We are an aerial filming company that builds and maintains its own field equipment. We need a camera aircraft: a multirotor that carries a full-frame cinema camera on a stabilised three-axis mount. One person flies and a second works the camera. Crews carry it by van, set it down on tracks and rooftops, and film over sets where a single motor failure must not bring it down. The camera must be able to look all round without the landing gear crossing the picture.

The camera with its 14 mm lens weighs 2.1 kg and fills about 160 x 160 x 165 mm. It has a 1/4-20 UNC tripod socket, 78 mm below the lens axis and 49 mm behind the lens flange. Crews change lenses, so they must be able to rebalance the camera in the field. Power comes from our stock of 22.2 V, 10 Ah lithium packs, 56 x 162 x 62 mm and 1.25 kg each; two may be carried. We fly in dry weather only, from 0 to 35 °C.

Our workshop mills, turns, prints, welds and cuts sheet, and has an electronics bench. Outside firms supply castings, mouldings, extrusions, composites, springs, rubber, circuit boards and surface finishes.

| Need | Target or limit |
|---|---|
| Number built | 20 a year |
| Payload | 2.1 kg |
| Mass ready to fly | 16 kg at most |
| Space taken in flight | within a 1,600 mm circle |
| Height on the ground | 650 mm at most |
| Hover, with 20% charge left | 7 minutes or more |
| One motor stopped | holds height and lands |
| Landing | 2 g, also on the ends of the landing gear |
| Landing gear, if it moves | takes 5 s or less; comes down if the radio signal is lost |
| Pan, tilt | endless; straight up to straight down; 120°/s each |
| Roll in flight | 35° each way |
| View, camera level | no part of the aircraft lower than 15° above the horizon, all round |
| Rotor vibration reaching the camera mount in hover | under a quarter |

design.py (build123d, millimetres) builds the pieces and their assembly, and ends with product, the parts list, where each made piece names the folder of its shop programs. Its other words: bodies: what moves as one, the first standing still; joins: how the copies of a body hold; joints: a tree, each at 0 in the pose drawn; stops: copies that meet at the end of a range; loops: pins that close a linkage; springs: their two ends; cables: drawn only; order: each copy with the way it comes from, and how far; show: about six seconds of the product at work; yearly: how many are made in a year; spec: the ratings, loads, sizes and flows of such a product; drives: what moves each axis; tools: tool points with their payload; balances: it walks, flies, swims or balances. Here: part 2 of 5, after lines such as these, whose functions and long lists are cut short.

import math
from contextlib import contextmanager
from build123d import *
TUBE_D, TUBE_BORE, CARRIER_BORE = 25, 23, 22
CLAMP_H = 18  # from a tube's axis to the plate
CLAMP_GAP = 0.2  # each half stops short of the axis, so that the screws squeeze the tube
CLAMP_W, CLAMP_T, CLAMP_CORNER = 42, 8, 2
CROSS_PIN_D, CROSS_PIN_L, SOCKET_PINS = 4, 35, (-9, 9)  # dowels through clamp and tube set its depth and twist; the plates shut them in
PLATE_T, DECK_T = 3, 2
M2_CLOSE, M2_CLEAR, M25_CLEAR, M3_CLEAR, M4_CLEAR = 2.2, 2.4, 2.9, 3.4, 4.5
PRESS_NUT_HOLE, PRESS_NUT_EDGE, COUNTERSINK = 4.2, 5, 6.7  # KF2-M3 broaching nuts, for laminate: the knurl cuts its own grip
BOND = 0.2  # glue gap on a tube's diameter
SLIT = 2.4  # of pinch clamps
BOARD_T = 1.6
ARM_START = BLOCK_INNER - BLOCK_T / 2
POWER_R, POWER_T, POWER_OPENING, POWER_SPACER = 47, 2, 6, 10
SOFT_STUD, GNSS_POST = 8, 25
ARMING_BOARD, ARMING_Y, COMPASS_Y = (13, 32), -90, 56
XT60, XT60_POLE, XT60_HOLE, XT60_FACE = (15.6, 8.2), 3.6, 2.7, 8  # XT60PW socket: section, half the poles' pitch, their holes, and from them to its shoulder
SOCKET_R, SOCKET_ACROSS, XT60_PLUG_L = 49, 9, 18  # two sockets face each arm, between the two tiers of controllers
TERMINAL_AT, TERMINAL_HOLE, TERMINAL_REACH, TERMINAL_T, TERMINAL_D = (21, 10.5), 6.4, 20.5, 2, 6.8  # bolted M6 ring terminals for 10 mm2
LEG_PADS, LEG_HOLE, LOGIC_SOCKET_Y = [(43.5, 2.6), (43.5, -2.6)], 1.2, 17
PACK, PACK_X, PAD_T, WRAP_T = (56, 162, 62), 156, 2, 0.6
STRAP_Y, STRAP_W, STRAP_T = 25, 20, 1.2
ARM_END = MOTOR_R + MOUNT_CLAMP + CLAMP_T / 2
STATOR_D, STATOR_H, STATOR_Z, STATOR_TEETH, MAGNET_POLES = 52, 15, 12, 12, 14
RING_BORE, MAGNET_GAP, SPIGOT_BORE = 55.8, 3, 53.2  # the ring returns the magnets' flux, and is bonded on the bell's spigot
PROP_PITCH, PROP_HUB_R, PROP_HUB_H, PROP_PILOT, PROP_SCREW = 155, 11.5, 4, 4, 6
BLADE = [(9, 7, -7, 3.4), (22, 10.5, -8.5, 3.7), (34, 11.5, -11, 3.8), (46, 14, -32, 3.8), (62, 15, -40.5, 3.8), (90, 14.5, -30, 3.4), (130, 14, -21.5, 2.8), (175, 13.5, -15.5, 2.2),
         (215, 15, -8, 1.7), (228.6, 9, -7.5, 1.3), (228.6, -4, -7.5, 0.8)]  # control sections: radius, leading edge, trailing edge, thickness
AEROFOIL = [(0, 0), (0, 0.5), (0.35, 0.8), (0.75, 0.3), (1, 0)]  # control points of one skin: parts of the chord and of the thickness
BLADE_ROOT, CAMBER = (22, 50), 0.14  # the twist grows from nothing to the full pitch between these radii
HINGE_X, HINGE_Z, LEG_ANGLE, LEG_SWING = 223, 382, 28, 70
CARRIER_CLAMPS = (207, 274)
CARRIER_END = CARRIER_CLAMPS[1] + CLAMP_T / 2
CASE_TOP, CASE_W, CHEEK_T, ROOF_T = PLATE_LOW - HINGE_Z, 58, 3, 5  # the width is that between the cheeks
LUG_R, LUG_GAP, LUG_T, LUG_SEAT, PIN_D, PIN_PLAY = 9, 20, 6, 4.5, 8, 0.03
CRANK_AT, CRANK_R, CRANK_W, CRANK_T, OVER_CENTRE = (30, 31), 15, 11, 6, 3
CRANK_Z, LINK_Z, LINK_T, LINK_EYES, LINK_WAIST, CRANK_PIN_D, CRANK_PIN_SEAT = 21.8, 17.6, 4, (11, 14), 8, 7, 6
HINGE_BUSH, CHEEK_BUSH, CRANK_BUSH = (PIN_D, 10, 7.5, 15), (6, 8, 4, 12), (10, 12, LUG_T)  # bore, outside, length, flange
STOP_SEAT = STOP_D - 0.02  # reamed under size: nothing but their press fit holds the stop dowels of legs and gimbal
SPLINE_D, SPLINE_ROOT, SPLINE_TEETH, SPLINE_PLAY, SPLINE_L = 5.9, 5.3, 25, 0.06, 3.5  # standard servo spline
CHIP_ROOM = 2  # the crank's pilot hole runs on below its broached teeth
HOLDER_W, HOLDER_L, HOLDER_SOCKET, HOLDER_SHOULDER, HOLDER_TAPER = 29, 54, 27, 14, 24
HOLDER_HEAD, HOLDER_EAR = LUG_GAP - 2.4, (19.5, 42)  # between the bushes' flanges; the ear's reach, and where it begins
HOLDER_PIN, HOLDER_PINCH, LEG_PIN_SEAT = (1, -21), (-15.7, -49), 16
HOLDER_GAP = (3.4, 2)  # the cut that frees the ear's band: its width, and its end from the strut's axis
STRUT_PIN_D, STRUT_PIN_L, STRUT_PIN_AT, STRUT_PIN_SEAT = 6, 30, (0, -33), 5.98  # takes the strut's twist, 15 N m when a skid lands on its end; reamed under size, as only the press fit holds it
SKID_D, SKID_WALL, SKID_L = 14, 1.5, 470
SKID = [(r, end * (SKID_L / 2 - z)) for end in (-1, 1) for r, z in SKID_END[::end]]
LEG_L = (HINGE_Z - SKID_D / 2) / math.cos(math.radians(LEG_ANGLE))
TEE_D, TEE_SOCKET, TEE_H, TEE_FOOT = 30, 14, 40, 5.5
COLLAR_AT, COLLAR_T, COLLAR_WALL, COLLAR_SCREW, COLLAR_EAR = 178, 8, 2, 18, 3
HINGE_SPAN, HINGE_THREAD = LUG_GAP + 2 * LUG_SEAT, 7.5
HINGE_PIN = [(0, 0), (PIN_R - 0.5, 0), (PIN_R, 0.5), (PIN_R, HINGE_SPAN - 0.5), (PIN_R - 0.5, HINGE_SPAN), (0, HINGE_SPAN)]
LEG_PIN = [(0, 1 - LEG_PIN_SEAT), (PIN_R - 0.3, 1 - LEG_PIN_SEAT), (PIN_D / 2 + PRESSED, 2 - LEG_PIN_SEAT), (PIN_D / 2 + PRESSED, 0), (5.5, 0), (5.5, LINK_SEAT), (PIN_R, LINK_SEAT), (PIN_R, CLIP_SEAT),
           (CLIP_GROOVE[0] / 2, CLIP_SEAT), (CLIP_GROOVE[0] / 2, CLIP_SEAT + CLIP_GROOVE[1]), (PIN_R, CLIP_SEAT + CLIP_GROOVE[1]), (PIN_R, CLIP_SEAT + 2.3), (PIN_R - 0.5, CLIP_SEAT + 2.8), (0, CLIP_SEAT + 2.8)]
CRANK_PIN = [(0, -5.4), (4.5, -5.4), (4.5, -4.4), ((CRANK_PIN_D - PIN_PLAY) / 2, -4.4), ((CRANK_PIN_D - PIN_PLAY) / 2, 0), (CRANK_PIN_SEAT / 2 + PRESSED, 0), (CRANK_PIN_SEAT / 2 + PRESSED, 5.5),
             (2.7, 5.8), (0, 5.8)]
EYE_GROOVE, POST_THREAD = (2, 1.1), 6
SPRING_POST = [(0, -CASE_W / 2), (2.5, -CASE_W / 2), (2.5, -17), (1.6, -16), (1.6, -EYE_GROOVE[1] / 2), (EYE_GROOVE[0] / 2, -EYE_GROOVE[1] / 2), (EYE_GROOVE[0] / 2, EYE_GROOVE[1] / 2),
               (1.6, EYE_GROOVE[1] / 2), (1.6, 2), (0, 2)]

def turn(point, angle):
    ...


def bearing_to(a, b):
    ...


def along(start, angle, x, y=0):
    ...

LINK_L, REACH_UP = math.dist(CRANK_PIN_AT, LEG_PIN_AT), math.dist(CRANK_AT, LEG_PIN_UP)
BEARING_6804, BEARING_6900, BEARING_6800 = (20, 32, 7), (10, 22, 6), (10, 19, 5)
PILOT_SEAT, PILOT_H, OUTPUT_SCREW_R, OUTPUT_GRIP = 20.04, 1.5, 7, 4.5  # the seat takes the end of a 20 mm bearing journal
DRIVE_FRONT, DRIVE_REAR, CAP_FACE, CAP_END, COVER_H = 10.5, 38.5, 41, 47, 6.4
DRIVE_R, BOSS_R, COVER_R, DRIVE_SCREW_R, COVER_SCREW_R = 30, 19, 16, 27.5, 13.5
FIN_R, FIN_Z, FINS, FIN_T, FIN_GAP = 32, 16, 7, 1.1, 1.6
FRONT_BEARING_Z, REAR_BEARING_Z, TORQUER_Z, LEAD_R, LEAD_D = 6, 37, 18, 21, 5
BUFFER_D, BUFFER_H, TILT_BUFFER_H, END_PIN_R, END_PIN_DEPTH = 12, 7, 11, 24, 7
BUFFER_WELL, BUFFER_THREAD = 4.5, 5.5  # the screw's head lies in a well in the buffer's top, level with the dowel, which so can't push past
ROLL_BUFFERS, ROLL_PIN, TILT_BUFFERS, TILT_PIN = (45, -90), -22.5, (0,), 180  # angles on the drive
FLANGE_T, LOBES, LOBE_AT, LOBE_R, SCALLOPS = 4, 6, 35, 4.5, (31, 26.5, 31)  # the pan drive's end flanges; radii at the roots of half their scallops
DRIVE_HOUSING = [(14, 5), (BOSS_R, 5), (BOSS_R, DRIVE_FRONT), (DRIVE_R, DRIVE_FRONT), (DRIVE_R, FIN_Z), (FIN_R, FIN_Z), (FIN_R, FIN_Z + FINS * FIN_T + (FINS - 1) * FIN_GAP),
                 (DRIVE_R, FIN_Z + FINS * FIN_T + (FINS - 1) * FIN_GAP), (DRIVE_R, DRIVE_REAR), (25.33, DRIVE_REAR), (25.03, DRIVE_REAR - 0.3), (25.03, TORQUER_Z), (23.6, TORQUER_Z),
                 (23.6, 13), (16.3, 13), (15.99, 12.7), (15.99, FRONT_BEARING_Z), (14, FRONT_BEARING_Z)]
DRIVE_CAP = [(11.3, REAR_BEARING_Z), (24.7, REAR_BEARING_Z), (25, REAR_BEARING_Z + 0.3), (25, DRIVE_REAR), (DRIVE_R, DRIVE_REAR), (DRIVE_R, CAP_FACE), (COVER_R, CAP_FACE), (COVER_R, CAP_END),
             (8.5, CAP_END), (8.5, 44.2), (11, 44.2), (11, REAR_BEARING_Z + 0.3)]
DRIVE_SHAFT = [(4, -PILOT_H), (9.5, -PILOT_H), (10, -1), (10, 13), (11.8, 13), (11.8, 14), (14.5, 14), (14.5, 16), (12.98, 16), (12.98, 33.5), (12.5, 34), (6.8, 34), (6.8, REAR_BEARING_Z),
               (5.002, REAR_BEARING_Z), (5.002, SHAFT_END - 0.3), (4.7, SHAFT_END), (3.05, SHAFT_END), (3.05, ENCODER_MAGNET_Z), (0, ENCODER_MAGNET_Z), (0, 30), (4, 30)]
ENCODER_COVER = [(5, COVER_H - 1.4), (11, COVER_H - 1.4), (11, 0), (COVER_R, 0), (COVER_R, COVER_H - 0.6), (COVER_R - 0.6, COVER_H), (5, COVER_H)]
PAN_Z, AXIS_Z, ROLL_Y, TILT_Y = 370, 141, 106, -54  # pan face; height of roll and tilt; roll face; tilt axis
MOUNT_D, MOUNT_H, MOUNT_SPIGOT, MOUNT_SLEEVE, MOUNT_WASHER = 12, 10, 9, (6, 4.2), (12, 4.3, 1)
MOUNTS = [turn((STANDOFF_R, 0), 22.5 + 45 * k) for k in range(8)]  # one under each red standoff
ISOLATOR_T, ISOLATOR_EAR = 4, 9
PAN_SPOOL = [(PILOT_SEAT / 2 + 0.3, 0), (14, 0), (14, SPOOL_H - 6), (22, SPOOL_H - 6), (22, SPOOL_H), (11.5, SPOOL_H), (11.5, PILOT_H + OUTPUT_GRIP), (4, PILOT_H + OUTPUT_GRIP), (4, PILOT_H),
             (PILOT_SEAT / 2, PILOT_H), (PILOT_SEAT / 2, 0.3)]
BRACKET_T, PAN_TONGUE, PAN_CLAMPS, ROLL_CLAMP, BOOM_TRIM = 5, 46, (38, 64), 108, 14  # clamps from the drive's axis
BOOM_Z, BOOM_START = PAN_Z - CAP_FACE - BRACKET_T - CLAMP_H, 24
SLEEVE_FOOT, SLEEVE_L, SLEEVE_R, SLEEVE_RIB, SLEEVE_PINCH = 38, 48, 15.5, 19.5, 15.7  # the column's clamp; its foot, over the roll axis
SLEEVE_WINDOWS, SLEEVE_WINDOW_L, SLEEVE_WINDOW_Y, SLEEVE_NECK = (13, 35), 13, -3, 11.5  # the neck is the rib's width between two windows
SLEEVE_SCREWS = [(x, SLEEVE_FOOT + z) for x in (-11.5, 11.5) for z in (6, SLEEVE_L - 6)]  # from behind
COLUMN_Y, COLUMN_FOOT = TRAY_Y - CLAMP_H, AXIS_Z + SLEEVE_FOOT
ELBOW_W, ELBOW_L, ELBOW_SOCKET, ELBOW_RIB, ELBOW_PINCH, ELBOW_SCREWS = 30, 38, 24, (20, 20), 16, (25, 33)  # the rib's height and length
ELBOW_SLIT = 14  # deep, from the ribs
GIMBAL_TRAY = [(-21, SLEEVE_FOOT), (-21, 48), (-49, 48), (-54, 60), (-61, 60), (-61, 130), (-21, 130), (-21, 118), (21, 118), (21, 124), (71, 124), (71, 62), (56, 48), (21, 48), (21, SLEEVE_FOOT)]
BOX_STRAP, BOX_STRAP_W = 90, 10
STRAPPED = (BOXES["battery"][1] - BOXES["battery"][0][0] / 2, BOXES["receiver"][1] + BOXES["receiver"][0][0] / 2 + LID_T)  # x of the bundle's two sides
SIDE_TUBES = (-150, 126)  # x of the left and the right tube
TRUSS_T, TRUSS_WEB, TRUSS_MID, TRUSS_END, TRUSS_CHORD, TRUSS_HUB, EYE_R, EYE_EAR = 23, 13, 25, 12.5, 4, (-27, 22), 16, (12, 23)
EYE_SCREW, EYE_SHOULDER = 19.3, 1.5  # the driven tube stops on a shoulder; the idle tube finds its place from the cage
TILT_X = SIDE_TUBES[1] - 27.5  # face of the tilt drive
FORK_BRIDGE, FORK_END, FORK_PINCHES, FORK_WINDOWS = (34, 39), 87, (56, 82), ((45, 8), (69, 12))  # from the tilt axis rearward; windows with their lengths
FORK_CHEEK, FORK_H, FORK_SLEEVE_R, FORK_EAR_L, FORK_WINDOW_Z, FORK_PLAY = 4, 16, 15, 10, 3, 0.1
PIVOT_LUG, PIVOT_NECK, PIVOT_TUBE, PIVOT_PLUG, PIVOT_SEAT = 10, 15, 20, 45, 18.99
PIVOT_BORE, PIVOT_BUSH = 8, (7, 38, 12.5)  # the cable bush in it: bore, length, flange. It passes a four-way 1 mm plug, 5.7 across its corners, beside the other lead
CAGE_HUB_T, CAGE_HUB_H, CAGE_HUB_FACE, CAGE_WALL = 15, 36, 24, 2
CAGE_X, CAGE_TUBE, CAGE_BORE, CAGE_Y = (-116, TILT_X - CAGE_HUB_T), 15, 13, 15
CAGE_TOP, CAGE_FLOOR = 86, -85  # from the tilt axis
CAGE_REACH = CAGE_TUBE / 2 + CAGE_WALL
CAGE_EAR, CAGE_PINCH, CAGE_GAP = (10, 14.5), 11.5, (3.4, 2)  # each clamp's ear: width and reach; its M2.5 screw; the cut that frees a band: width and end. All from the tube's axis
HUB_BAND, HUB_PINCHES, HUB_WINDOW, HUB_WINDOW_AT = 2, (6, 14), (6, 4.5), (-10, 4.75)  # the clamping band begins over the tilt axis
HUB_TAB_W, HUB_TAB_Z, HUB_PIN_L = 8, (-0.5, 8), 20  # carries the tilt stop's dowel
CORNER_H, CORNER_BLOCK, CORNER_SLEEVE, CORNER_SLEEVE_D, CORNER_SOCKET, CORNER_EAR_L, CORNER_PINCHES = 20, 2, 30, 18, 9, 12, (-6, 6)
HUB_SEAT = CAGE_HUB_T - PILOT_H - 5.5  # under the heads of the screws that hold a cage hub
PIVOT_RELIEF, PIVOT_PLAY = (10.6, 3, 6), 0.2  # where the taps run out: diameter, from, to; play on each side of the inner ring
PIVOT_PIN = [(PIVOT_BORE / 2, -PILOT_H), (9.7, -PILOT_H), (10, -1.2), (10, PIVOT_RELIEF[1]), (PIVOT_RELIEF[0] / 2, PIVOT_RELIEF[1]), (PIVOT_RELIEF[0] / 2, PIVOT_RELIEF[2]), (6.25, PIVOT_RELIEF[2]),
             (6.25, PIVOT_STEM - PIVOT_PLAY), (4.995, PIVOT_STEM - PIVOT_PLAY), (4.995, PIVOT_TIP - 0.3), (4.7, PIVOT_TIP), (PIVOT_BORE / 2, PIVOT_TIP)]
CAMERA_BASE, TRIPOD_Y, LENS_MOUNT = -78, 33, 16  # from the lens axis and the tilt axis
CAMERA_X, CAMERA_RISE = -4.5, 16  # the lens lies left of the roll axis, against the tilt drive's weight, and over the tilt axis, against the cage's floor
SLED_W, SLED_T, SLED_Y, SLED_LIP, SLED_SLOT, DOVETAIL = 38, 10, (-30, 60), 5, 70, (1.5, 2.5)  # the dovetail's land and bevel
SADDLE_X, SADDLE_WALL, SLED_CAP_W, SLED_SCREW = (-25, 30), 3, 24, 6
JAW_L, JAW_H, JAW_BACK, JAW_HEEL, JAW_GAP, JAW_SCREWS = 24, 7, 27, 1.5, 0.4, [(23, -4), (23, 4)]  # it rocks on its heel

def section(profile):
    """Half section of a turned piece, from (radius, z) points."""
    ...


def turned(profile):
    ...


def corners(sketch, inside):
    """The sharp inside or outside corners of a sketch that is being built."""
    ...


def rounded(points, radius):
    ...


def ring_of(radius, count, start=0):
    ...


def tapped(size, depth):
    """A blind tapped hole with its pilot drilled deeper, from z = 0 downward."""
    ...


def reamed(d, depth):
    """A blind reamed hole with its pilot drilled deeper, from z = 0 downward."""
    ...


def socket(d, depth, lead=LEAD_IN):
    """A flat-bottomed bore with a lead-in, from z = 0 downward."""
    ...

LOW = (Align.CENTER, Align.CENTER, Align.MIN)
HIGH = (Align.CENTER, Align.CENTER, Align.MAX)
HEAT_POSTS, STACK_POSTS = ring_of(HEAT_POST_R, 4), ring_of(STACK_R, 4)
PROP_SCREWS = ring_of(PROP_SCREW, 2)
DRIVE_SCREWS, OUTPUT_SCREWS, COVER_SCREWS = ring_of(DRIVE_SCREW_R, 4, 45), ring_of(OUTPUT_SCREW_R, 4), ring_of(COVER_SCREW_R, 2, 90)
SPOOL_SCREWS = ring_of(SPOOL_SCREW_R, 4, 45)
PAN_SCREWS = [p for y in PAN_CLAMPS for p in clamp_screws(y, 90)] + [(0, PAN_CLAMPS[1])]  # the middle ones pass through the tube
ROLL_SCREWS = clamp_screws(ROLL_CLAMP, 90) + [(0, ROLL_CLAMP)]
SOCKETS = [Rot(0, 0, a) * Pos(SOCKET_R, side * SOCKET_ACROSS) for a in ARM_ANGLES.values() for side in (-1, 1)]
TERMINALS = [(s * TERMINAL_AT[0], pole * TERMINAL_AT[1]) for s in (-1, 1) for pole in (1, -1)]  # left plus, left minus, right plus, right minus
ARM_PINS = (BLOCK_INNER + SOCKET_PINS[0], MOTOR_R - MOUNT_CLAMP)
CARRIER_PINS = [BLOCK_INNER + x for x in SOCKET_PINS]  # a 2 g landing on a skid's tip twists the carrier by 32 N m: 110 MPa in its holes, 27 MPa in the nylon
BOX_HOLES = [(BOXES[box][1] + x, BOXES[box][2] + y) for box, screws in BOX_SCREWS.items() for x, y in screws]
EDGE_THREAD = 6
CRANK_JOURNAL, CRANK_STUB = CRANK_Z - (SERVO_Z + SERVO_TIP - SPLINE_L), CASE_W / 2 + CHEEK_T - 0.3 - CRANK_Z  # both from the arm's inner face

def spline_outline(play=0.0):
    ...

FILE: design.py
def make_crank():
    """Runs in a bush on each side of its arm, so that the servo's spline carries torque only."""
    with BuildPart() as crank:
        with BuildSketch():
            SlotCenterPoint((CRANK_R / 2, 0), (CRANK_R, 0), CRANK_W)
        extrude(amount=CRANK_T)
        Cylinder(CRANK_BUSH[0] / 2 - 0.02, CRANK_JOURNAL, align=HIGH)
        Cylinder(CHEEK_BUSH[0] / 2 - 0.02, CRANK_STUB, align=LOW)
        chamfer(crank.edges().group_by(Axis.Z)[0] + crank.edges().group_by(Axis.Z)[-1], 0.3)
        with BuildSketch(Plane.XY.offset(-CRANK_JOURNAL)):
            Polygon(*spline_outline(SPLINE_PLAY), align=None)
        extrude(amount=SPLINE_L, mode=Mode.SUBTRACT)
        with Locations((0, 0, -CRANK_JOURNAL)):
            Cylinder(SPLINE_ROOT / 2, SPLINE_L + CHIP_ROOM, align=LOW, mode=Mode.SUBTRACT)
        with Locations((CRANK_R, 0)):
            Hole(CRANK_PIN_SEAT / 2)
    return crank.part


def make_link():
    with BuildPart() as link:
        with BuildSketch() as side:
            Rectangle(LINK_L, LINK_WAIST, align=(Align.MIN, Align.CENTER))
            for x, eye in zip((0, LINK_L), LINK_EYES):
                with Locations((x, 0)):
                    Circle(eye / 2)
            fillet(corners(side, True), 5)
        extrude(amount=LINK_T)
        for x, pin in ((0, CRANK_PIN_D), (LINK_L, PIN_D)):
            with Locations((x, 0)):
                Hole(pin / 2 + 0.01)
    return link.part


def make_leg_holder():
    """A square socket with a slit band at its mouth; the strut runs down along -y."""
    half, (ear, ear_from), (gap, gap_end) = HOLDER_W / 2, HOLDER_EAR, HOLDER_GAP
    flank = turn((LUG_R, 0), 13)
    with BuildPart() as holder:
        with BuildSketch() as side:
            with BuildLine():
                Polyline((-flank[0], flank[1]), (-half, -HOLDER_TAPER), (-half, ear - half - ear_from), (-ear, -ear_from), (-ear, -HOLDER_L), (half, -HOLDER_L), (half, -HOLDER_TAPER), flank)
                ThreePointArc(flank, (0, LUG_R), (-flank[0], flank[1]))
            make_face()
            fillet(corners(side, True), 5)
            fillet(side.vertices().group_by(Axis.X)[0], 3.5)
            with Locations((-HOLDER_W, gap / 2 - ear_from)):
                SlotOverall(2 * (HOLDER_W - gap_end), gap, mode=Mode.SUBTRACT)
        extrude(amount=half, both=True)
        with Locations((0, 0, half), (0, 0, -half)):
            Box(2 * HOLDER_W, 2 * HOLDER_SHOULDER, HOLDER_W - HOLDER_HEAD, mode=Mode.SUBTRACT)
        with Locations(Plane.XZ.offset(HOLDER_L)):
            add(socket(TUBE_D, HOLDER_L - HOLDER_SOCKET), mode=Mode.SUBTRACT)
        with BuildSketch(Plane.YZ):
            with Locations((-HOLDER_L, 0)):
                Rectangle(2 * (HOLDER_L - ear_from) + gap, SLIT)
        extrude(amount=-ear, mode=Mode.SUBTRACT)
        with Locations(Pos(0, 0, HOLDER_HEAD / 2), Pos(0, 0, -HOLDER_HEAD / 2) * Rot(180, 0, 0)):
            add(socket(HINGE_BUSH[1], HOLDER_HEAD / 2), mode=Mode.SUBTRACT)  # seats of the hinge bushes
        with Locations(STRUT_PIN_AT):
            Hole(STRUT_PIN_SEAT / 2)
        with Locations(HOLDER_PINCH):
            Hole(M3_CLEAR / 2)
        with Locations((*HOLDER_PIN, half)):
            add(reamed(PIN_D, LEG_PIN_SEAT), mode=Mode.SUBTRACT)
    return holder.part


def make_strut_collar():
    """Half of the collar; the strut runs along y."""
    with BuildPart() as collar:
        with BuildSketch(Plane.XZ) as band:
            Circle(TUBE_D / 2 + COLLAR_WALL)
            Rectangle(2 * COLLAR_SCREW + 8, SLIT + 2 * COLLAR_EAR)
            Circle(TUBE_D / 2, mode=Mode.SUBTRACT)
            with Locations((0, SLIT / 2)):
                Rectangle(60, 30, align=(Align.CENTER, Align.MAX), mode=Mode.SUBTRACT)
        extrude(amount=COLLAR_T / 2, both=True)
        with Locations((-COLLAR_SCREW, 0), (COLLAR_SCREW, 0)):
            Hole(M3_CLEAR / 2)
    return collar.part


def make_skid_tee():
    """The skid runs along z, and stands out below the tee's flat sole; the strut rises along y."""
    with BuildPart() as tee:
        with BuildSketch():
            Polygon(turn((-8, -TEE_FOOT), -LEG_ANGLE), turn((8, -TEE_FOOT), -LEG_ANGLE), (TEE_D / 2 - 2, -2), (TEE_D / 2, TEE_SOCKET - 3), (-TEE_D / 2, TEE_SOCKET - 3), (-TEE_D / 2, 6), align=None)
        extrude(amount=TEE_D / 2, both=True)
        with BuildSketch(Plane.XZ.offset(3 - TEE_SOCKET)):
            Circle(TEE_D / 2 - 0.5)
        extrude(amount=TEE_SOCKET - 3 - TEE_H)
        with Locations(Plane.ZX.offset(TEE_H)):
            add(socket(TUBE_D + BOND, TEE_H - TEE_SOCKET), mode=Mode.SUBTRACT)
        Hole((SKID_D + BOND) / 2)
    return tee.part


def make_skid():
    return turned(SKID)


def make_hinge_pin():
    with BuildPart() as pin:
        revolve(section(HINGE_PIN), Axis.Z)
        with Locations(Pos(0, 0, HINGE_SPAN), Rot(180, 0, 0)):
            add(tapped(3, HINGE_THREAD), mode=Mode.SUBTRACT)
    return pin.part


def make_leg_pin():
    return turned(LEG_PIN)


def make_crank_pin():
    return turned(CRANK_PIN)


def make_spring_post():
    with BuildPart() as post:
        revolve(section(SPRING_POST), Axis.Z)
        with Locations(Pos(0, 0, -CASE_W / 2) * Rot(180, 0, 0)):
            add(tapped(2.5, POST_THREAD), mode=Mode.SUBTRACT)
    return post.part


# Gimbal drives


def fin_grooves():
    return [FIN_Z + FIN_T + k * (FIN_T + FIN_GAP) for k in range(FINS - 1)]


def make_drive_housing():
    with BuildPart() as housing:
        revolve(section(DRIVE_HOUSING), Axis.Z)
        for z in fin_grooves():
            revolve(section([(DRIVE_R, z), (FIN_R, z), (FIN_R, z + FIN_GAP), (DRIVE_R, z + FIN_GAP)]), Axis.Z, mode=Mode.SUBTRACT)
        with Locations(*[(x, y, DRIVE_REAR) for x, y in DRIVE_SCREWS], *[Pos(x, y, DRIVE_FRONT) * Rot(180, 0, 0) for x, y in ring_of(DRIVE_SCREW_R, 8)]):
            add(tapped(2.5, 7), mode=Mode.SUBTRACT)
    return housing.part


def make_drive_cap():
    with BuildPart() as cap:
        revolve(section(DRIVE_CAP), Axis.Z)
        with Locations(*DRIVE_SCREWS):
            Hole(M25_CLEAR / 2)
        with Locations((LEAD_R, 0)):
            Hole(LEAD_D / 2)
        with Locations(*[(x, y, CAP_END) for x, y in COVER_SCREWS]):
            add(tapped(2, 5), mode=Mode.SUBTRACT)
    return cap.part


def make_drive_shaft():
    with BuildPart() as shaft:
        revolve(section(DRIVE_SHAFT), Axis.Z)
        with Locations(Pos(0, 0, -PILOT_H) * Rot(180, 0, 0)):
            with Locations(*OUTPUT_SCREWS):
                add(tapped(3, 9), mode=Mode.SUBTRACT)
    return shaft.part


def make_encoder_cover():
    with BuildPart() as cover:
        revolve(section(ENCODER_COVER), Axis.Z)
        with Locations(*COVER_SCREWS):
            Hole(M2_CLEAR / 2)
    return cover.part


# Gimbal frame


def make_isolator_plate():
    x, y = MOUNTS[1]
    horn = [(30, 30), (39, 72), (x + ISOLATOR_EAR, y - 8), (x + ISOLATOR_EAR, y + ISOLATOR_EAR), (x - 5, y + ISOLATOR_EAR), (12, 72)]  # clear of the arms' screws
    fork = horn + [(-px, py) for px, py in horn[:0:-1]]
    with BuildPart() as plate:
        with BuildSketch():
            add(rounded([turn(point, 90 * k) for k in range(4) for point in fork], 8))
            with Locations(*MOUNTS):
                Circle(MOUNT_SPIGOT / 2, mode=Mode.SUBTRACT)
            Circle(11.5, mode=Mode.SUBTRACT)
        extrude(amount=ISOLATOR_T)
        with Locations(*SPOOL_SCREWS):
            Hole(M3_CLEAR / 2)
    return plate.part


def make_pan_spool():
    with BuildPart() as spool:
        revolve(section(PAN_SPOOL), Axis.Z)
        with Locations(*OUTPUT_SCREWS):
            Hole(M3_CLEAR / 2)
        with Locations(*SPOOL_SCREWS):
            Hole(1.5)  # M3
    return spool.part


def scalloped():
    """Six round lobes, joined by hollow arcs."""
    pitch = 360 / LOBES
    hollows = []
    for k, root in enumerate(2 * SCALLOPS):
        centre = (LOBE_AT**2 - (root - LOBE_R) ** 2) / (2 * (LOBE_AT * math.cos(math.radians(pitch / 2)) - root + LOBE_R))
        lobe = turn((LOBE_AT, 0), pitch / 2)
        x, y = along(lobe, bearing_to(lobe, (centre, 0)), LOBE_R)
        hollows.append([turn(point, (k + 0.5) * pitch) for point in ((x, -y), (root, 0), (x, y))])
    with BuildSketch() as outline:
        with BuildLine():
            for k, hollow in enumerate(hollows):
                ThreePointArc(hollows[k - 1][-1], turn((LOBE_AT + LOBE_R, 0), k * pitch), hollow[0])
                ThreePointArc(*hollow)
        make_face()
        with PolarLocations(LOBE_AT, 2):
            Circle(M3_CLEAR / 2, mode=Mode.SUBTRACT)
    return outline.sketch


def make_pan_flange():
    with BuildPart() as flange:
        extrude(scalloped(), FLANGE_T)
        Hole(BOSS_R + 0.1)
        with Locations(*DRIVE_SCREWS):
            Hole(M25_CLEAR / 2)
    return flange.part


def drive_bracket(head, tongue, screws):
    """Bolts to a drive's cap, and carries a tube's clamps on a tongue along +y."""
    with BuildPart() as bracket:
        with BuildSketch() as outline:
            add(head)
            Rectangle(tongue, screws[-1][1] + 6, align=(Align.CENTER, Align.MIN))
            fillet(corners(outline, True), 5)
            fillet(corners(outline, False), 3)
        extrude(amount=BRACKET_T)
        Hole(COVER_R + 0.1)
        with Locations(*DRIVE_SCREWS):
            Hole(M25_CLEAR / 2)
        with Locations((-LEAD_R, 0), (LEAD_R, 0)):
            Hole(LEAD_D / 2)
        with Locations(*screws):
            Hole(1.5)  # M3
    return bracket.part


def make_pan_bracket():
    with BuildPart() as bracket:
        add(drive_bracket(scalloped(), PAN_TONGUE, PAN_SCREWS))
        with BuildSketch():
            with Locations((0, (18 + PAN_CLAMPS[1]) / 2)):
                SlotOverall(PAN_CLAMPS[1] - 34, 18, rotation=90)
        extrude(amount=BRACKET_T, mode=Mode.SUBTRACT)
    return bracket.part


def make_roll_bracket():
    with BuildSketch() as head:
        Circle(FIN_R)
    with BuildPart() as bracket:  # bent by 19 N m at full thrust
        add(drive_bracket(head.sketch, CLAMP_W, ROLL_SCREWS))
        with Locations(*SLEEVE_SCREWS):
            Hole(M3_CLEAR / 2)
    return bracket.part


def make_column_clamp():
    """The column rises along z; the flat back lies toward +y, and the slit rib in front."""
    with BuildPart() as clamp:
        with BuildSketch() as plan:
            Circle(SLEEVE_R)
            Rectangle(2 * SLEEVE_R, CLAMP_H, align=(Align.CENTER, Align.MIN))
            Rectangle(EYE_EAR[0], SLEEVE_RIB, align=(Align.CENTER, Align.MAX))
            fillet(corners(plan, True), 4.9)
        extrude(amount=SLEEVE_L)
        with Locations((0, 0, SLEEVE_L)):
            add(socket(TUBE_D, SLEEVE_L), mode=Mode.SUBTRACT)
        Box(SLIT, SLEEVE_RIB, SLEEVE_L, align=(Align.CENTER, Align.MAX, Align.MIN), mode=Mode.SUBTRACT)
        with BuildSketch(Plane.XZ.offset(-SLEEVE_WINDOW_Y)):
            with Locations(*[(side * SLEEVE_R, z) for side in (-1, 1) for z in SLEEVE_WINDOWS]):
                RectangleRounded(2 * SLEEVE_R - SLEEVE_NECK, SLEEVE_WINDOW_L, 3.3)
        extrude(amount=SLEEVE_RIB, mode=Mode.SUBTRACT)
        with Locations(*[Plane((0, -SLEEVE_PINCH, z), z_dir=(1, 0, 0)) for z in SLEEVE_WINDOWS]):
            add(pinch_hole(SLEEVE_NECK / 2, SLEEVE_NECK / 2), mode=Mode.SUBTRACT)
        with Locations(*[Plane((x, CLAMP_H, height - SLEEVE_FOOT), z_dir=(0, 1, 0)) for x, height in SLEEVE_SCREWS]):
            add(tapped(3, EDGE_THREAD), mode=Mode.SUBTRACT)
    return clamp.part


ELBOW_PINCHES = [point for reach in ELBOW_SCREWS for point in ((-reach, ELBOW_PINCH), (ELBOW_PINCH, -reach))]


def make_column_elbow():
    """Sockets toward -x and -y. One slit runs through both ribs, round the outer corner and into the sockets' floors, so that the screws can close them."""
    half, (rib, length) = ELBOW_W / 2, ELBOW_RIB
    leg = [(-ELBOW_L + length + rib - half, half), (-ELBOW_L + length, rib), (-ELBOW_L, rib), (-ELBOW_L, -half)]
    with BuildPart() as elbow:
        with BuildSketch() as side:
            Polygon(*leg, (-half, -half), *[(y, x) for x, y in leg[::-1]], (half, half), align=None)
            fillet(corners(side, True), 6)
            fillet(side.vertices().sort_by_distance((half, half, 0))[0], half)
        extrude(amount=half, both=True)
        Hole(10)
        with Locations(Plane.ZY.offset(ELBOW_L), Plane.XZ.offset(ELBOW_L)):
            add(socket(TUBE_D, ELBOW_SOCKET), mode=Mode.SUBTRACT)
        with Locations(Pos(rib, 0), Pos(0, rib) * Rot(0, 0, 90)):
            Box(2 * ELBOW_SLIT, 2 * ELBOW_L, SLIT, mode=Mode.SUBTRACT)
        with Locations(*ELBOW_PINCHES):
            add(pinch_hole(half, half), mode=Mode.SUBTRACT)
    return elbow.part


def make_gimbal_tray():
    with BuildPart() as plate:
        with BuildSketch():
            add(rounded(GIMBAL_TRAY, 2))
            with Locations((STRAPPED[0] - 2, BOX_STRAP)):
                SlotOverall(BOX_STRAP_W + 4, 4, rotation=90, mode=Mode.SUBTRACT)
        extrude(amount=DECK_T)
        with Locations(*ROLL_SCREWS, *SLEEVE_SCREWS):
            Hole(M3_CLEAR / 2)
        with Locations(*BOX_HOLES):
            Hole(M25_CLEAR / 2)
    return plate.part


def chord(x, side, inset=TRUSS_CHORD):
    """A point of the truss's upper (1) or lower (-1) chord, on its inner face."""
    return (x, side * (TRUSS_MID - inset - (TRUSS_MID - TRUSS_END) * x / SIDE_TUBES[x > 0]))


def truss_windows():
    return [[chord(-108, 1), (-66, -11), chord(-45, 1)], [chord(-62, -1), chord(-28, -1), chord(-28, 1), chord(-37, 1)], [chord(-131, -1), chord(-72, -1), chord(-120, 1), chord(-131, 1)],
            [chord(25, 1), (46, -11), chord(64, 1)], [chord(23, -1), chord(43, -1), (23, 11)], [chord(50, -1), chord(107, -1), chord(70, 1)], [chord(78, 1), (107, -5), chord(107, 1)]]


def pinch_hole(clear, thread, size=3):
    """For a screw across a slit at z = 0: clearance above it, thread below."""
    d = {2.5: M25_CLEAR, 3: M3_CLEAR}[size]
    return turned([(0, clear), (0, -thread), (size / 2, -thread), (size / 2, 0), (d / 2, 0), (d / 2, clear)])


TRUSS_PIN_AT, HUB_PIN_AT = turn((END_PIN_R, 0), 180 - ROLL_PIN), turn((END_PIN_R, 0), TILT_PIN)


def make_roll_truss():
    """z runs forward from the roll drive's face."""
    left, right = SIDE_TUBES
    with BuildPart() as truss:
        with BuildSketch() as outline:
            Polygon(chord(left, -1, 0), chord(0, -1, 0), chord(right, -1, 0), chord(right, 1, 0), chord(0, 1, 0), chord(left, 1, 0), align=None)
            with Locations((left, 0), (right, 0)):
                Circle(EYE_R)
                Rectangle(*EYE_EAR, align=(Align.CENTER, Align.MIN))
            fillet([v for v in corners(outline, True) if v.Y < TRUSS_END + 1.8], 5)
            fillet([v for v in corners(outline, True) if v.Y < EYE_R], 2.1)
            fillet(outline.vertices().filter_by_position(Axis.Y, EYE_EAR[1] - 0.1, EYE_EAR[1] + 0.1), 0.8)
            with Locations((left, 0), (right, 0)):
                Rectangle(SLIT, EYE_EAR[1], align=(Align.CENTER, Align.MIN), mode=Mode.SUBTRACT)
        extrude(amount=TRUSS_T)
        for x, depth in ((left, TRUSS_T), (right, TRUSS_T - EYE_SHOULDER)):
            with Locations((x, 0, TRUSS_T)):
                Hole(TUBE_BORE / 2)
                add(socket(TUBE_D, depth), mode=Mode.SUBTRACT)
        for a, b in ((left + EYE_R + 2, TRUSS_HUB[0]), (TRUSS_HUB[1], right - EYE_R - 2)):
            extrude(rounded([(a, -40), (b, -40), chord(b, 1, TRUSS_CHORD - 0.5), chord(a, 1, TRUSS_CHORD - 0.5)], 3.5), TRUSS_T - TRUSS_WEB, mode=Mode.SUBTRACT)
            fillet([truss.edges().filter_by(Axis.Z).sort_by_distance((*chord(x, -1, 0), 1))[0] for x in (a, b)], 1)
        for window in truss_windows():
            extrude(rounded(window, 2.1), TRUSS_T, mode=Mode.SUBTRACT)
        with Locations(Rot(180, 0, 0)):
            add(socket(PILOT_SEAT, PILOT_H, 0.3), mode=Mode.SUBTRACT)
        with Locations((0, 0, PILOT_H + OUTPUT_GRIP)):
            Cylinder(15, TRUSS_T, align=LOW, mode=Mode.SUBTRACT)
        with Locations(*OUTPUT_SCREWS):
            Hole(M3_CLEAR / 2)
        with Locations(TRUSS_PIN_AT):
            Hole(STOP_SEAT / 2)
        with Locations(*[Plane((x, EYE_SCREW, TRUSS_T / 2), z_dir=(out, 0, 0)) for x, out in ((left, -1), (right, 1))]):
            add(pinch_hole(EYE_EAR[0] / 2, EYE_EAR[0] / 2), mode=Mode.SUBTRACT)
    return truss.part

FORK_FACES = (TILT_X + DRIVE_FRONT - SIDE_TUBES[1] - FORK_PLAY, TILT_X + CAP_FACE - SIDE_TUBES[1])  # x of the cheeks' inner faces
FORK_SIDES = (FORK_FACES[0] - FORK_CHEEK, FORK_FACES[1] + FORK_CHEEK)
FORK_SCREWS = [p for p in DRIVE_SCREWS if p[0] > 0]


def make_tilt_fork():
    """The tilt axis lies along x, the side tube along y. The inner cheek's arc seats on the drive's boss."""
    front, back = FORK_BRIDGE
    with BuildPart() as fork:
        with BuildSketch(Plane.YZ.offset(FORK_SIDES[0])) as side:
            Polygon((13, -24), (24, -24), (front, -FORK_H), (FORK_END, -FORK_H), (FORK_END, FORK_H), (front, FORK_H), (24, 24), (13, 24), align=None)
            with Locations(*[(y, 0) for y in FORK_PINCHES]):
                Rectangle(FORK_EAR_L, EYE_EAR[1], align=(Align.CENTER, Align.MIN))
            fillet(corners(side, True), 5)
            fillet(side.vertices().filter_by_position(Axis.X, 0, 25), 4)
            Circle(BOSS_R + 0.03, mode=Mode.SUBTRACT)
        extrude(amount=FORK_SIDES[1] - FORK_SIDES[0])
        with Locations((FORK_FACES[0], 0, 0)):
            Box(FORK_FACES[1] - FORK_FACES[0], front, 60, align=(Align.MIN, Align.MIN, Align.CENTER), mode=Mode.SUBTRACT)
        with BuildSketch(Plane.XZ.offset(-FORK_END)) as waste:
            Rectangle(60, 60)
            Circle(FORK_SLEEVE_R, mode=Mode.SUBTRACT)
            Rectangle(EYE_EAR[0], 30, align=(Align.CENTER, Align.MIN), mode=Mode.SUBTRACT)
            fillet(waste.vertices().filter_by_position(Axis.Y, 0, FORK_SLEEVE_R), 4.9)
        extrude(amount=FORK_END - back, mode=Mode.SUBTRACT)
        with Locations(Plane.ZX.offset(FORK_END)):
            add(socket(TUBE_D, FORK_END - back), mode=Mode.SUBTRACT)
        with BuildSketch():
            with Locations((0, FORK_END)):
                SlotOverall(2 * (FORK_END - back - 2), SLIT, rotation=90)
        extrude(amount=EYE_EAR[1], mode=Mode.SUBTRACT)
        with BuildSketch(Plane.XY.offset(FORK_WINDOW_Z)):
            for y, length in FORK_WINDOWS:
                with Locations((-FORK_SLEEVE_R, y), (FORK_SLEEVE_R, y)):
                    RectangleRounded(2 * FORK_SLEEVE_R - EYE_EAR[0] - 1, length, 3.3)
        extrude(amount=EYE_EAR[1], mode=Mode.SUBTRACT)
        with Locations(Plane.YZ):
            with Locations(*FORK_SCREWS):
                Hole(M25_CLEAR / 2)
            with Locations(*[(y, EYE_SCREW) for y in FORK_PINCHES]):
                add(pinch_hole(EYE_EAR[0] / 2, EYE_EAR[0] / 2), mode=Mode.SUBTRACT)
    return fork.part


PIVOT_END = [(0, -TUBE_D / 2), (TUBE_D / 2, -TUBE_D / 2), (TUBE_D / 2, PIVOT_TUBE), ((TUBE_BORE - BOND) / 2, PIVOT_TUBE), ((TUBE_BORE - BOND) / 2, PIVOT_TUBE + PIVOT_PLUG - 1),
             (TUBE_BORE / 2 - 1, PIVOT_TUBE + PIVOT_PLUG), (0, PIVOT_TUBE + PIVOT_PLUG)]


def make_pivot_end():
    """The plug runs along z, the tilt axis along x."""
    with BuildPart() as end:
        revolve(section(PIVOT_END), Axis.Z)
        with Locations((PIVOT_LUG / 2 + 10, 0, PIVOT_NECK), (-PIVOT_LUG / 2 - 10, 0, PIVOT_NECK)):
            Box(20, 30, 40, align=HIGH, mode=Mode.SUBTRACT)
        with BuildSketch(Plane.YZ):
            Rectangle(30, 20, align=(Align.CENTER, Align.MAX))
            Circle(TUBE_D / 2 + 0.01, mode=Mode.SUBTRACT)
        extrude(amount=PIVOT_LUG, both=True, mode=Mode.SUBTRACT)
        with Locations(Plane.YZ.offset(PIVOT_LUG / 2)):
            Hole(8)
            add(socket(PIVOT_SEAT, BEARING_6800[2], 0.3), mode=Mode.SUBTRACT)
    return end.part


def make_pivot_pin():
    with BuildPart() as pin:
        revolve(section(PIVOT_PIN), Axis.Z)
        with Locations(*[(x, y, PIVOT_RELIEF[1]) for x, y in OUTPUT_SCREWS[::2]]):
            Cylinder(1.5, PIVOT_RELIEF[1] + PILOT_H, align=HIGH, mode=Mode.SUBTRACT)  # M3
    return pin.part


HUB_SCREWS_AT = [Pos(x, side * (CAGE_Y + CAGE_PINCH)) * Rot(180, 0, 0) for x in HUB_PINCHES for side in (-1, 1)]
CORNER_SCREWS_AT = [Pos(-CAGE_PINCH, 0, z) * Rot(90, 0, 0) for z in CORNER_PINCHES] + [Pos(CORNER_SLEEVE - CORNER_EAR_L / 2, CAGE_PINCH)]


def make_cage_hub():
    """Slides on a side's two uprights, which rise along x; z is the tilt axis, outward. Each tube has a slit band above and a windowed ring below."""
    (ear, reach), (gap, gap_end), half, face = CAGE_EAR, CAGE_GAP, CAGE_HUB_H / 2, CAGE_HUB_FACE / 2
    flank = along((CAGE_Y, 0), bearing_to((CAGE_Y, 0), (face, CAGE_HUB_T)) - math.degrees(math.acos(CAGE_REACH / math.hypot(CAGE_Y - face, CAGE_HUB_T))), CAGE_REACH)
    with BuildSketch() as plan:
        with BuildLine():
            Polyline(flank, (face, CAGE_HUB_T), (-face, CAGE_HUB_T), (-flank[0], flank[1]))
            for side in (-1, 1):
                ThreePointArc((side * flank[0], flank[1]), (side * (CAGE_Y + CAGE_REACH), 0), (side * CAGE_Y, -CAGE_REACH))
            Line((-CAGE_Y, -CAGE_REACH), (CAGE_Y, -CAGE_REACH))
        make_face()
    with BuildPart() as hub:
        with BuildSketch(Plane.YZ.offset(-half)):
            add(plan.sketch)
        extrude(amount=half + HUB_BAND)
        with BuildSketch(Plane.YZ.offset(HUB_BAND)) as bands:
            add(plan.sketch)
            Rectangle(2 * (CAGE_Y + reach), ear)
            fillet(corners(bands, True), 2.1)
        extrude(amount=half - HUB_BAND)
        with BuildSketch(Plane.XZ):
            for side in (-1, 1):
                Polygon(*[(side * face, CAGE_HUB_T), (side * half, CAGE_REACH), (side * half, CAGE_HUB_T)][::side], align=None)
        extrude(amount=CAGE_Y + reach, both=True, mode=Mode.SUBTRACT)
        with Locations((-half, 0, HUB_TAB_Z[0])):
            Box(END_PIN_R + HUB_TAB_W / 2 - half, HUB_TAB_W, HUB_TAB_Z[1] - HUB_TAB_Z[0], align=(Align.MAX, Align.CENTER, Align.MIN))
        with Locations(*[Plane((out * half, y, 0), z_dir=(out, 0, 0)) for out in (-1, 1) for y in (-CAGE_Y, CAGE_Y)]):
            add(socket(CAGE_TUBE, CAGE_HUB_H, 0.3), mode=Mode.SUBTRACT)
        for side in (-1, 1):
            with BuildSketch(Plane((0, side * (CAGE_Y + gap_end), 0), (1, 0, 0), (0, side, 0))):
                with Locations((HUB_BAND, 0)):
                    Rectangle(gap, 2 * CAGE_HUB_T, align=(Align.MAX, Align.CENTER))
                    Rectangle(half, SLIT, align=(Align.MIN, Align.CENTER))
                with Locations(*[(HUB_WINDOW_AT[0], across * HUB_WINDOW_AT[1]) for across in (-1, 1)]):
                    RectangleRounded(*HUB_WINDOW, 1.7)
            extrude(amount=reach, mode=Mode.SUBTRACT)
        with Locations(*HUB_SCREWS_AT):
            add(pinch_hole(ear / 2, ear / 2, 2.5), mode=Mode.SUBTRACT)
        with Locations((0, 0, CAGE_HUB_T)):
            add(socket(PILOT_SEAT, PILOT_H, 0.3), mode=Mode.SUBTRACT)
        with Locations(HUB_PIN_AT):
            Hole(STOP_SEAT / 2)
        with BuildSketch(Plane.XY.offset(HUB_SEAT)):
            SlotCenterToCenter(2 * OUTPUT_SCREW_R, PIVOT_BORE + 1)
        extrude(amount=-HUB_SEAT - CAGE_REACH, mode=Mode.SUBTRACT)
        Hole(PIVOT_BORE / 2)  # for the gyro and video leads
        with Locations(*OUTPUT_SCREWS[::2]):
            Hole(M3_CLEAR / 2)
    return hub.part


def make_cage_corner():
    """A tee clamp: two bands grip the upright, which runs along z, and a slit sleeve grips the cross tube, along +x."""
    (ear, reach), (gap, gap_end) = CAGE_EAR, CAGE_GAP
    with BuildPart() as corner:
        with BuildSketch() as plan:
            Circle(CAGE_REACH)
            Rectangle(CORNER_SLEEVE, 2 * CAGE_REACH, align=(Align.MIN, Align.CENTER))
            RectangleRounded(2 * reach, ear, 0.7)
            with Locations((CORNER_SLEEVE, 0)):
                Rectangle(CORNER_EAR_L, reach, align=(Align.MAX, Align.MIN))
            fillet(corners(plan, True), 2.1)
        extrude(amount=CORNER_H / 2, both=True)
        with BuildSketch(Plane.YZ.offset(CORNER_BLOCK)) as waste:
            Rectangle(2 * reach + 2, CORNER_H + 2)
            Circle(CORNER_SLEEVE_D / 2, mode=Mode.SUBTRACT)
            Rectangle(2 * reach, ear, align=(Align.MIN, Align.CENTER), mode=Mode.SUBTRACT)
            fillet(waste.vertices().filter_by_position(Axis.X, 0, CAGE_REACH), 2.5)
        extrude(amount=CORNER_SLEEVE, mode=Mode.SUBTRACT)
        Hole(CAGE_TUBE / 2)
        with Locations(Plane.YZ.offset(CORNER_SLEEVE)):
            add(socket(CAGE_TUBE, CORNER_SLEEVE - CORNER_SOCKET, 0.3), mode=Mode.SUBTRACT)
        with BuildSketch(Plane.YZ.offset(-gap_end)):
            Rectangle(2 * reach, gap)
            Rectangle(SLIT, CORNER_H)
        extrude(amount=-reach, mode=Mode.SUBTRACT)
        with BuildSketch(Plane((CORNER_SLEEVE, 0, 0), (1, 0, 0), (0, 1, 0))):
            SlotOverall(2 * (CORNER_SLEEVE - CORNER_SOCKET - 1), SLIT)
        extrude(amount=reach, mode=Mode.SUBTRACT)
        with Locations(*CORNER_SCREWS_AT):
            add(pinch_hole(ear / 2, ear / 2, 2.5), mode=Mode.SUBTRACT)
    return corner.part


SLED_Z, SLED_NECK = CAMERA_RISE + CAMERA_BASE - SLED_T - CAGE_FLOOR, SLED_W / 2 - DOVETAIL[1]  # the plate's underside over the cross tubes; half its width over the dovetail
SADDLE_REACH = CAGE_TUBE / 2 + SADDLE_WALL


def make_camera_plate():
    """Slides along y."""
    edge = [(SLED_W / 2, 0), (SLED_W / 2, DOVETAIL[0]), (SLED_NECK, sum(DOVETAIL)), (SLED_NECK, SLED_T)]
    with BuildPart() as plate:
        with BuildSketch(Plane.XZ.offset(-SLED_Y[1])):
            Polygon(*edge, *[(-x, z) for x, z in edge[::-1]], align=None)
        extrude(amount=SLED_Y[1] - SLED_Y[0])
        for width, depth in ((6.6, SLED_T), (10.5, SLED_T - SLED_LIP)):  # for the 1/4-20 tripod screw and its head
            with BuildSketch():
                with Locations((0, sum(SLED_Y) / 2)):
                    SlotCenterToCenter(SLED_SLOT, width, rotation=90)
            extrude(amount=depth, mode=Mode.SUBTRACT)
    return plate.part


def make_camera_saddle():
    """Slides on the cross tubes, which run along x. The dovetail's fixed jaw is on its -x side."""
    top, bevel = SLED_Z + JAW_H, sum(DOVETAIL)
    with BuildPart() as saddle:
        with BuildSketch(Plane.XZ):
            Polygon((SADDLE_X[0], CLAMP_GAP), (SADDLE_X[1], CLAMP_GAP), (SADDLE_X[1], top), (JAW_BACK, top), (JAW_BACK, SLED_Z), (-SLED_NECK - bevel, SLED_Z), (-SLED_NECK, SLED_Z + bevel),
                    (-SLED_NECK, top), (SADDLE_X[0], top), align=None)
        extrude(amount=CAGE_Y + SADDLE_REACH, both=True)
        with Locations(*[Plane((0, y, 0), z_dir=(1, 0, 0)) for y in (-CAGE_Y, CAGE_Y)]):
            Hole(CAGE_TUBE / 2)
        with Locations((-SLED_SCREW, 0), (SLED_SCREW, 0)):
            Hole(1.5)  # M3
        with Locations(*JAW_SCREWS):
            Hole(M3_CLEAR / 2)
    return saddle.part


def make_saddle_jaw():
    """From the saddle's floor; its screws draw it down on the dovetail."""
    bevel = sum(DOVETAIL)
    with BuildPart() as jaw:
        with BuildSketch(Plane.XZ):
            Polygon((JAW_BACK - JAW_HEEL, 0), (JAW_BACK, 0), (JAW_BACK, JAW_H), (SLED_NECK + JAW_GAP, JAW_H), (SLED_NECK + JAW_GAP, bevel - JAW_GAP), (SLED_NECK + bevel - JAW_GAP, JAW_GAP), align=None)
        extrude(amount=JAW_L / 2, both=True)
        with Locations(*JAW_SCREWS):
            Hole(1.5)  # M3
    return jaw.part


def make_camera_plate_cap():
    with BuildPart() as cap:
        with BuildSketch(Plane.YZ) as side:
            with Locations((0, CLAMP_GAP)):
                Rectangle(2 * (CAGE_Y + SADDLE_REACH), SADDLE_REACH - CLAMP_GAP, align=(Align.CENTER, Align.MIN))
            fillet(side.vertices().group_by(Axis.Y)[-1], 9.5)
            with Locations((-CAGE_Y, 0), (CAGE_Y, 0)):
                Circle(CAGE_TUBE / 2, mode=Mode.SUBTRACT)
        extrude(amount=SLED_CAP_W / 2, both=True)
        with Locations((-SLED_SCREW, 0), (SLED_SCREW, 0)):
            Hole(M3_CLEAR / 2)
    return cap.part


# Circuit boards, bare


def make_power_board():
    with BuildPart() as board:
        with BuildSketch():
            Circle(POWER_R)
            with PolarLocations(0, 2, 45, 180):
                Rectangle(2 * (SOCKET_R + XT60_FACE), 4 * SOCKET_ACROSS)  # tongues for the controllers' sockets
        extrude(amount=POWER_T)
        with Locations(*STACK_POSTS):
            Hole(1.6)
        Hole(POWER_OPENING)  # for the signal leads
        with Locations(*SOCKETS):
            with Locations((0, -XT60_POLE), (0, XT60_POLE)):
                Hole(XT60_HOLE / 2)
        with Locations(*TERMINALS):
            Hole(TERMINAL_HOLE / 2)
        with Locations(*[(s * x, y) for x, y in LEG_PADS for s in (-1, 1)]):
            Hole(LEG_HOLE / 2)
    return board.part


def make_encoder_board():
    with BuildPart() as board:
        Cylinder(COVER_R + 0.5, BOARD_T, align=LOW)
        with Locations(*COVER_SCREWS):
            Hole(1.1)
    return board.part


def make_arming_board():
    with BuildPart() as board:
        Box(*ARMING_BOARD, BOARD_T, align=LOW)
    return board.part


# Bought parts

CAP_HEADS = {2: (3.8, 2, 1.5), 2.5: (4.5, 2.5, 2), 3: (5.5, 3, 2.5), 6.35: (9.5, 4, 4)}  # thread: head diameter, height, key
BUTTON_HEADS = {2.5: (4.7, 1.4, 1.5), 3: (5.7, 1.65, 2), 4: (7.6, 2.2, 2.5), 6: (10.5, 3.3, 4)}
TUBES = {"Arm tube": ARM_END - ARM_START, "Strut tube": LEG_L - HOLDER_SOCKET - TEE_SOCKET, "Boom tube": COLUMN_Y - ELBOW_L + ELBOW_SOCKET - BOOM_START,
         "Column tube": BOOM_Z - ELBOW_L + ELBOW_SOCKET - COLUMN_FOOT, "Idle side tube": ROLL_Y - TILT_Y - PIVOT_TUBE, "Driven side tube": ROLL_Y - EYE_SHOULDER - TILT_Y - FORK_BRIDGE[1]}  # bought cut to length
CAGE_TUBES = {"Upright tube": CAGE_TOP - CAGE_FLOOR + CORNER_H / 2, "Cross tube": CAGE_X[1] - CAGE_X[0] - 2 * CORNER_SOCKET}
NUTS = {3: (5.5, 2.4, 4), 4: (7, 3.2, 5), 6: (10, 5.2, 7)}  # across flats, height of the hexagon, height over the insert


def socketed(profile, top, key, depth):
    with BuildPart() as screw:
        revolve(section(profile), Axis.Z)
        with BuildSketch(Plane.XY.offset(top)):
            RegularPolygon(key / 2, 6, major_radius=False)
        extrude(amount=-depth, mode=Mode.SUBTRACT)
    return screw.part


def shank(d, length):
    return [(0, -length), (0.38 * d, -length), (d / 2, 0.12 * d - length), (d / 2, 0)]


def make_cap_screw(d, length):
    head, height, key = CAP_HEADS[d]
    return socketed(shank(d, length) + [(head / 2, 0), (head / 2, 0.9 * height), (head / 2 - 0.1 * height, height), (0, height)], height, key, 0.55 * height)


def make_button_screw(d, length):
    head, height, key = BUTTON_HEADS[d]
    return socketed(shank(d, length) + [(head / 2, 0), (head / 2, 0.15 * height), (0.4 * head, 0.65 * height), (0.62 * key, height), (0, height)], height, key, 0.6 * height)


def make_countersunk_screw():
    return socketed(shank(3, 10)[:-1] + [(1.5, 1.5 - COUNTERSINK / 2), (COUNTERSINK / 2, 0), (0, 0)], 0, 2, 1.3)


def make_lock_nut(d):
    flats, hexagon, height = NUTS[d]
    with BuildPart() as nut:
        with BuildSketch():
            RegularPolygon(flats / 2, 6, major_radius=False)
        extrude(amount=hexagon)
        Cylinder(0.47 * flats, height, align=LOW)
        Hole(d / 2)
    return nut.part


def make_press_nut():
    return turned([(1.5, -1.5), (2.14, -1.5), (2.14, 0), (2.78, 0), (2.78, 1.5), (1.5, 1.5)])


def make_e_clip(groove, outside):
    with BuildPart() as clip:
        with BuildSketch():
            Circle(outside / 2)
            Circle(groove / 2, mode=Mode.SUBTRACT)
            Polygon((0, -0.42 * groove), (outside, -0.7 * groove), (outside, 0.7 * groove), (0, 0.42 * groove), align=None, mode=Mode.SUBTRACT)
        extrude(amount=0.7)
    return clip.part


def make_sleeve(outside, bore, length):
    """Tubes, spacers and shims, from z = 0 up."""
    return turned([(bore / 2, 0), (outside / 2, 0), (outside / 2, length), (bore / 2, length)])


def drilled_tube(length, bore, stations, d, slide=0):
    """Its cross holes run along x, and are slots where the tube is to slide."""
    with BuildPart() as tube:
        Cylinder(TUBE_D / 2, length, align=LOW)
        Hole(bore / 2)
        with BuildSketch(Plane.YZ):
            with Locations(*[(0, z) for z in stations]):
                if slide:
                    SlotCenterToCenter(slide, d, rotation=90)
                else:
                    Circle(d / 2)
        extrude(amount=TUBE_D, both=True, mode=Mode.SUBTRACT)
    return tube.part


def make_arm_tube():
    return drilled_tube(TUBES["Arm tube"], TUBE_BORE, [radius - ARM_START for radius in ARM_PINS], CROSS_PIN_D)


def make_strut_tube():
    length = TUBES["Strut tube"]
    return drilled_tube(length, TUBE_BORE, [length + HOLDER_SOCKET + STRUT_PIN_AT[1]], STRUT_PIN_D)


def make_column_tube():
    return drilled_tube(TUBES["Column tube"], TUBE_BORE, [ROLL_CLAMP - SLEEVE_FOOT], M3_CLEAR)


def make_boom_tube():
    return drilled_tube(TUBES["Boom tube"], TUBE_BORE, [PAN_CLAMPS[1] - BOOM_START], M3_CLEAR, BOOM_TRIM)


def make_carrier_tube():
    with BuildPart() as tube:
        add(drilled_tube(2 * CARRIER_END, CARRIER_BORE, [CARRIER_END + s * x for x in (*CARRIER_PINS, *CARRIER_CLAMPS) for s in (-1, 1)], CROSS_PIN_D))
        with BuildSketch(Plane.YZ):
            with Locations((0, CARRIER_END)):
                SlotOverall(14, 6, rotation=90)  # the leg leads enter here with their servo plugs
        extrude(amount=TUBE_D, mode=Mode.SUBTRACT)
    return tube.part


def make_tube_plug():
    return turned([(0, 0), (5, 0), (5, -9), (6, -9), (CAGE_BORE / 2 + 0.02, -8), (CAGE_BORE / 2 + 0.02, 0), (CAGE_TUBE / 2, 0), (CAGE_TUBE / 2, 1.4), (CAGE_TUBE / 2 - 0.6, 2), (0, 2)])


def make_dowel(d, length):
    return turned([(0, 0), (0.4 * d, 0), (d / 2, 0.1 * d), (d / 2, length - 0.1 * d), (0.4 * d, length), (0, length)])


def make_inner_ring(bore, outside, width):
    land = (bore + 0.32 * (outside - bore)) / 2
    return turned([(bore / 2, 0.3), (bore / 2 + 0.3, 0), (land, 0), (land, width), (bore / 2 + 0.3, width), (bore / 2, width - 0.3)])


def make_outer_ring(bore, outside, width):
    shield, land = (bore + 0.32 * (outside - bore)) / 2 + 0.05, (outside - 0.32 * (outside - bore)) / 2
    half = [(shield, 0.3), (land, 0.3), (land, 0), (outside / 2 - 0.2, 0), (outside / 2, 0.2)]
    return turned(half + [(r, width - z) for r, z in half[::-1]])


def make_flanged_bush(bore, outside, length, flange):
    return turned([(bore / 2, 1 - length), (outside / 2 - 0.3, 1 - length), (outside / 2, 1.5 - length), (outside / 2, 0), (flange / 2, 0), (flange / 2, 1), (bore / 2, 1)])


def make_wave_washer():
    with BuildPart() as washer:
        rims = [Edge.make_spline([(*turn((radius, 0), a), 0.45 + 0.45 * math.cos(math.radians(3 * a))) for a in range(0, 360, 10)], periodic=True) for radius in (8.9, 10.8)]
        extrude(Face.make_surface_from_curves(*rims), amount=0.3, dir=(0, 0, 1))
    return washer.part


def make_grommet():
    return turned([(4, -5), (6, -5), (7, -4), (7, -PLATE_T), (6, -PLATE_T), (6, 0), (8, 0), (8, 1.3), (7.3, 2), (4, 2)])


def make_mount_rubber():
    """Half of a mount, from its face on the isolator plate. Free height 11, drawn as its sleeve squeezes it."""
    return turned([(MOUNT_SLEEVE[0] / 2, -ISOLATOR_T / 2), (MOUNT_SPIGOT / 2, -ISOLATOR_T / 2), (MOUNT_SPIGOT / 2, 0), (MOUNT_D / 2, 0), (MOUNT_D / 2, MOUNT_H), (MOUNT_SLEEVE[0] / 2, MOUNT_H)])


def make_end_buffer(height):
    return turned([(1.4, 0), (BUFFER_D / 2, 0), (BUFFER_D / 2, height - 1), (BUFFER_D / 2 - 1, height), (2.5, height), (2.5, height - BUFFER_WELL), (1.4, height - BUFFER_WELL)])


def make_soft_stud():
    return turned([(0, -5), (1.5, -5), (1.5, 0), (4, 0), (4, SOFT_STUD), (1.5, SOFT_STUD), (1.5, SOFT_STUD + 6), (0, SOFT_STUD + 6)])


def make_stator_core():
    with BuildPart() as core:
        with BuildSketch(Plane.XY.offset(STATOR_Z)):
            Circle(STATOR_D / 2)
            Circle(STATOR_D / 2 - 1.5, mode=Mode.SUBTRACT)
            with PolarLocations(STATOR_D / 2, STATOR_TEETH, 180 / STATOR_TEETH):
                Rectangle(5, 2, mode=Mode.SUBTRACT)  # slot mouths
            with PolarLocations(19, STATOR_TEETH):
                Rectangle(12, 3.6)
            Circle(14)
            Circle(10.02, mode=Mode.SUBTRACT)
        extrude(amount=STATOR_H)
    return core.part


def make_stator_windings():
    with BuildPart() as coil:
        for radius, width in ((14.5, 7), (23.5, 11)):
            with BuildSketch(Plane.YZ.offset(radius)):
                with Locations((0, STATOR_Z + STATOR_H / 2)):
                    RectangleRounded(width, STATOR_H + 4.6, 3)
        loft()
        with Locations((19, 0, STATOR_Z)):
            Box(12, 3.6, STATOR_H, align=LOW, mode=Mode.SUBTRACT)
    with BuildPart() as windings:
        with PolarLocations(0, STATOR_TEETH):
            add(coil.part)
    return windings.part


def make_rotor_magnets():
    with BuildPart() as magnets:
        with BuildSketch(Plane.XY.offset(STATOR_Z)):
            Circle(RING_BORE / 2 - 0.02)
            Circle(STATOR_D / 2 + 0.4, mode=Mode.SUBTRACT)
            with PolarLocations(STATOR_D / 2 + 1, MAGNET_POLES):
                Rectangle(6, MAGNET_GAP, mode=Mode.SUBTRACT)
        extrude(amount=STATOR_H)
    return magnets.part


def aerofoil(radius, lead, trail, thickness, hand, side):
    """One skin of a blade section; hand is 1 for a propeller that turns anticlockwise."""
    twist = min(max((radius - BLADE_ROOT[0]) / (BLADE_ROOT[1] - BLADE_ROOT[0]), 0), 1)
    slope, chord = twist * PROP_PITCH / (2 * math.pi * max(radius, BLADE_ROOT[1])), lead - trail
    return [(radius, hand * (lead - back * chord), PROP_HUB_H / 2 + slope * (lead - back * chord) + side * swell * thickness + twist * CAMBER * chord * back * (1 - back)) for back, swell in AEROFOIL]


def propeller(hand):
    nets = [[aerofoil(*row, hand, side) for row in BLADE] for side in (1, -1)]
    ends = [Face(Wire([Edge.make_bezier(*net[row]) for net in nets])) for row in (0, -1)]
    blade = Solid(Shell([Face.make_bezier_surface(net) for net in nets] + ends)).fix()
    with BuildPart() as prop:
        Cylinder(PROP_HUB_R, PROP_HUB_H, align=LOW)
        with PolarLocations(0, 2):
            add(blade)
        Hole(PROP_PILOT / 2)
        with Locations(*PROP_SCREWS):
            Hole(1.6)
    return prop.part


def make_propeller_ccw():
    return propeller(1)


def make_propeller_cw():
    return propeller(-1)


def make_pack_cells():
    with BuildPart() as cells:
        Box(*(size - 2 * WRAP_T for size in PACK))
    return cells.part


def make_pack_wrap():
    with BuildPart() as wrap:
        Box(*PACK)
        fillet(wrap.edges(), 1.5)
        Box(*(size - 2 * WRAP_T for size in PACK), mode=Mode.SUBTRACT)
        with BuildSketch(Plane.XZ):
            RectangleRounded(PACK[0] - 11, PACK[2] - 10, 15)
        extrude(amount=PACK[1], both=True, mode=Mode.SUBTRACT)
        with Locations((0, 0, PACK[2] / 2)):
            with GridLocations(PACK[0] / 6, 0, 5, 1):
                Box(0.8, PACK[1] - 6, WRAP_T, mode=Mode.SUBTRACT)  # creases between the six cells
    return wrap.part


def make_strap(width, height, across=STRAP_W):
    """Drawn closed round a bundle of this section; its width runs along z."""
    with BuildPart() as strap:
        with BuildSketch():
            RectangleRounded(width + 2 * STRAP_T, height + 2 * STRAP_T, 1.5 * STRAP_T)
            Rectangle(width, height, mode=Mode.SUBTRACT)
        extrude(amount=across / 2, both=True)
    return strap.part
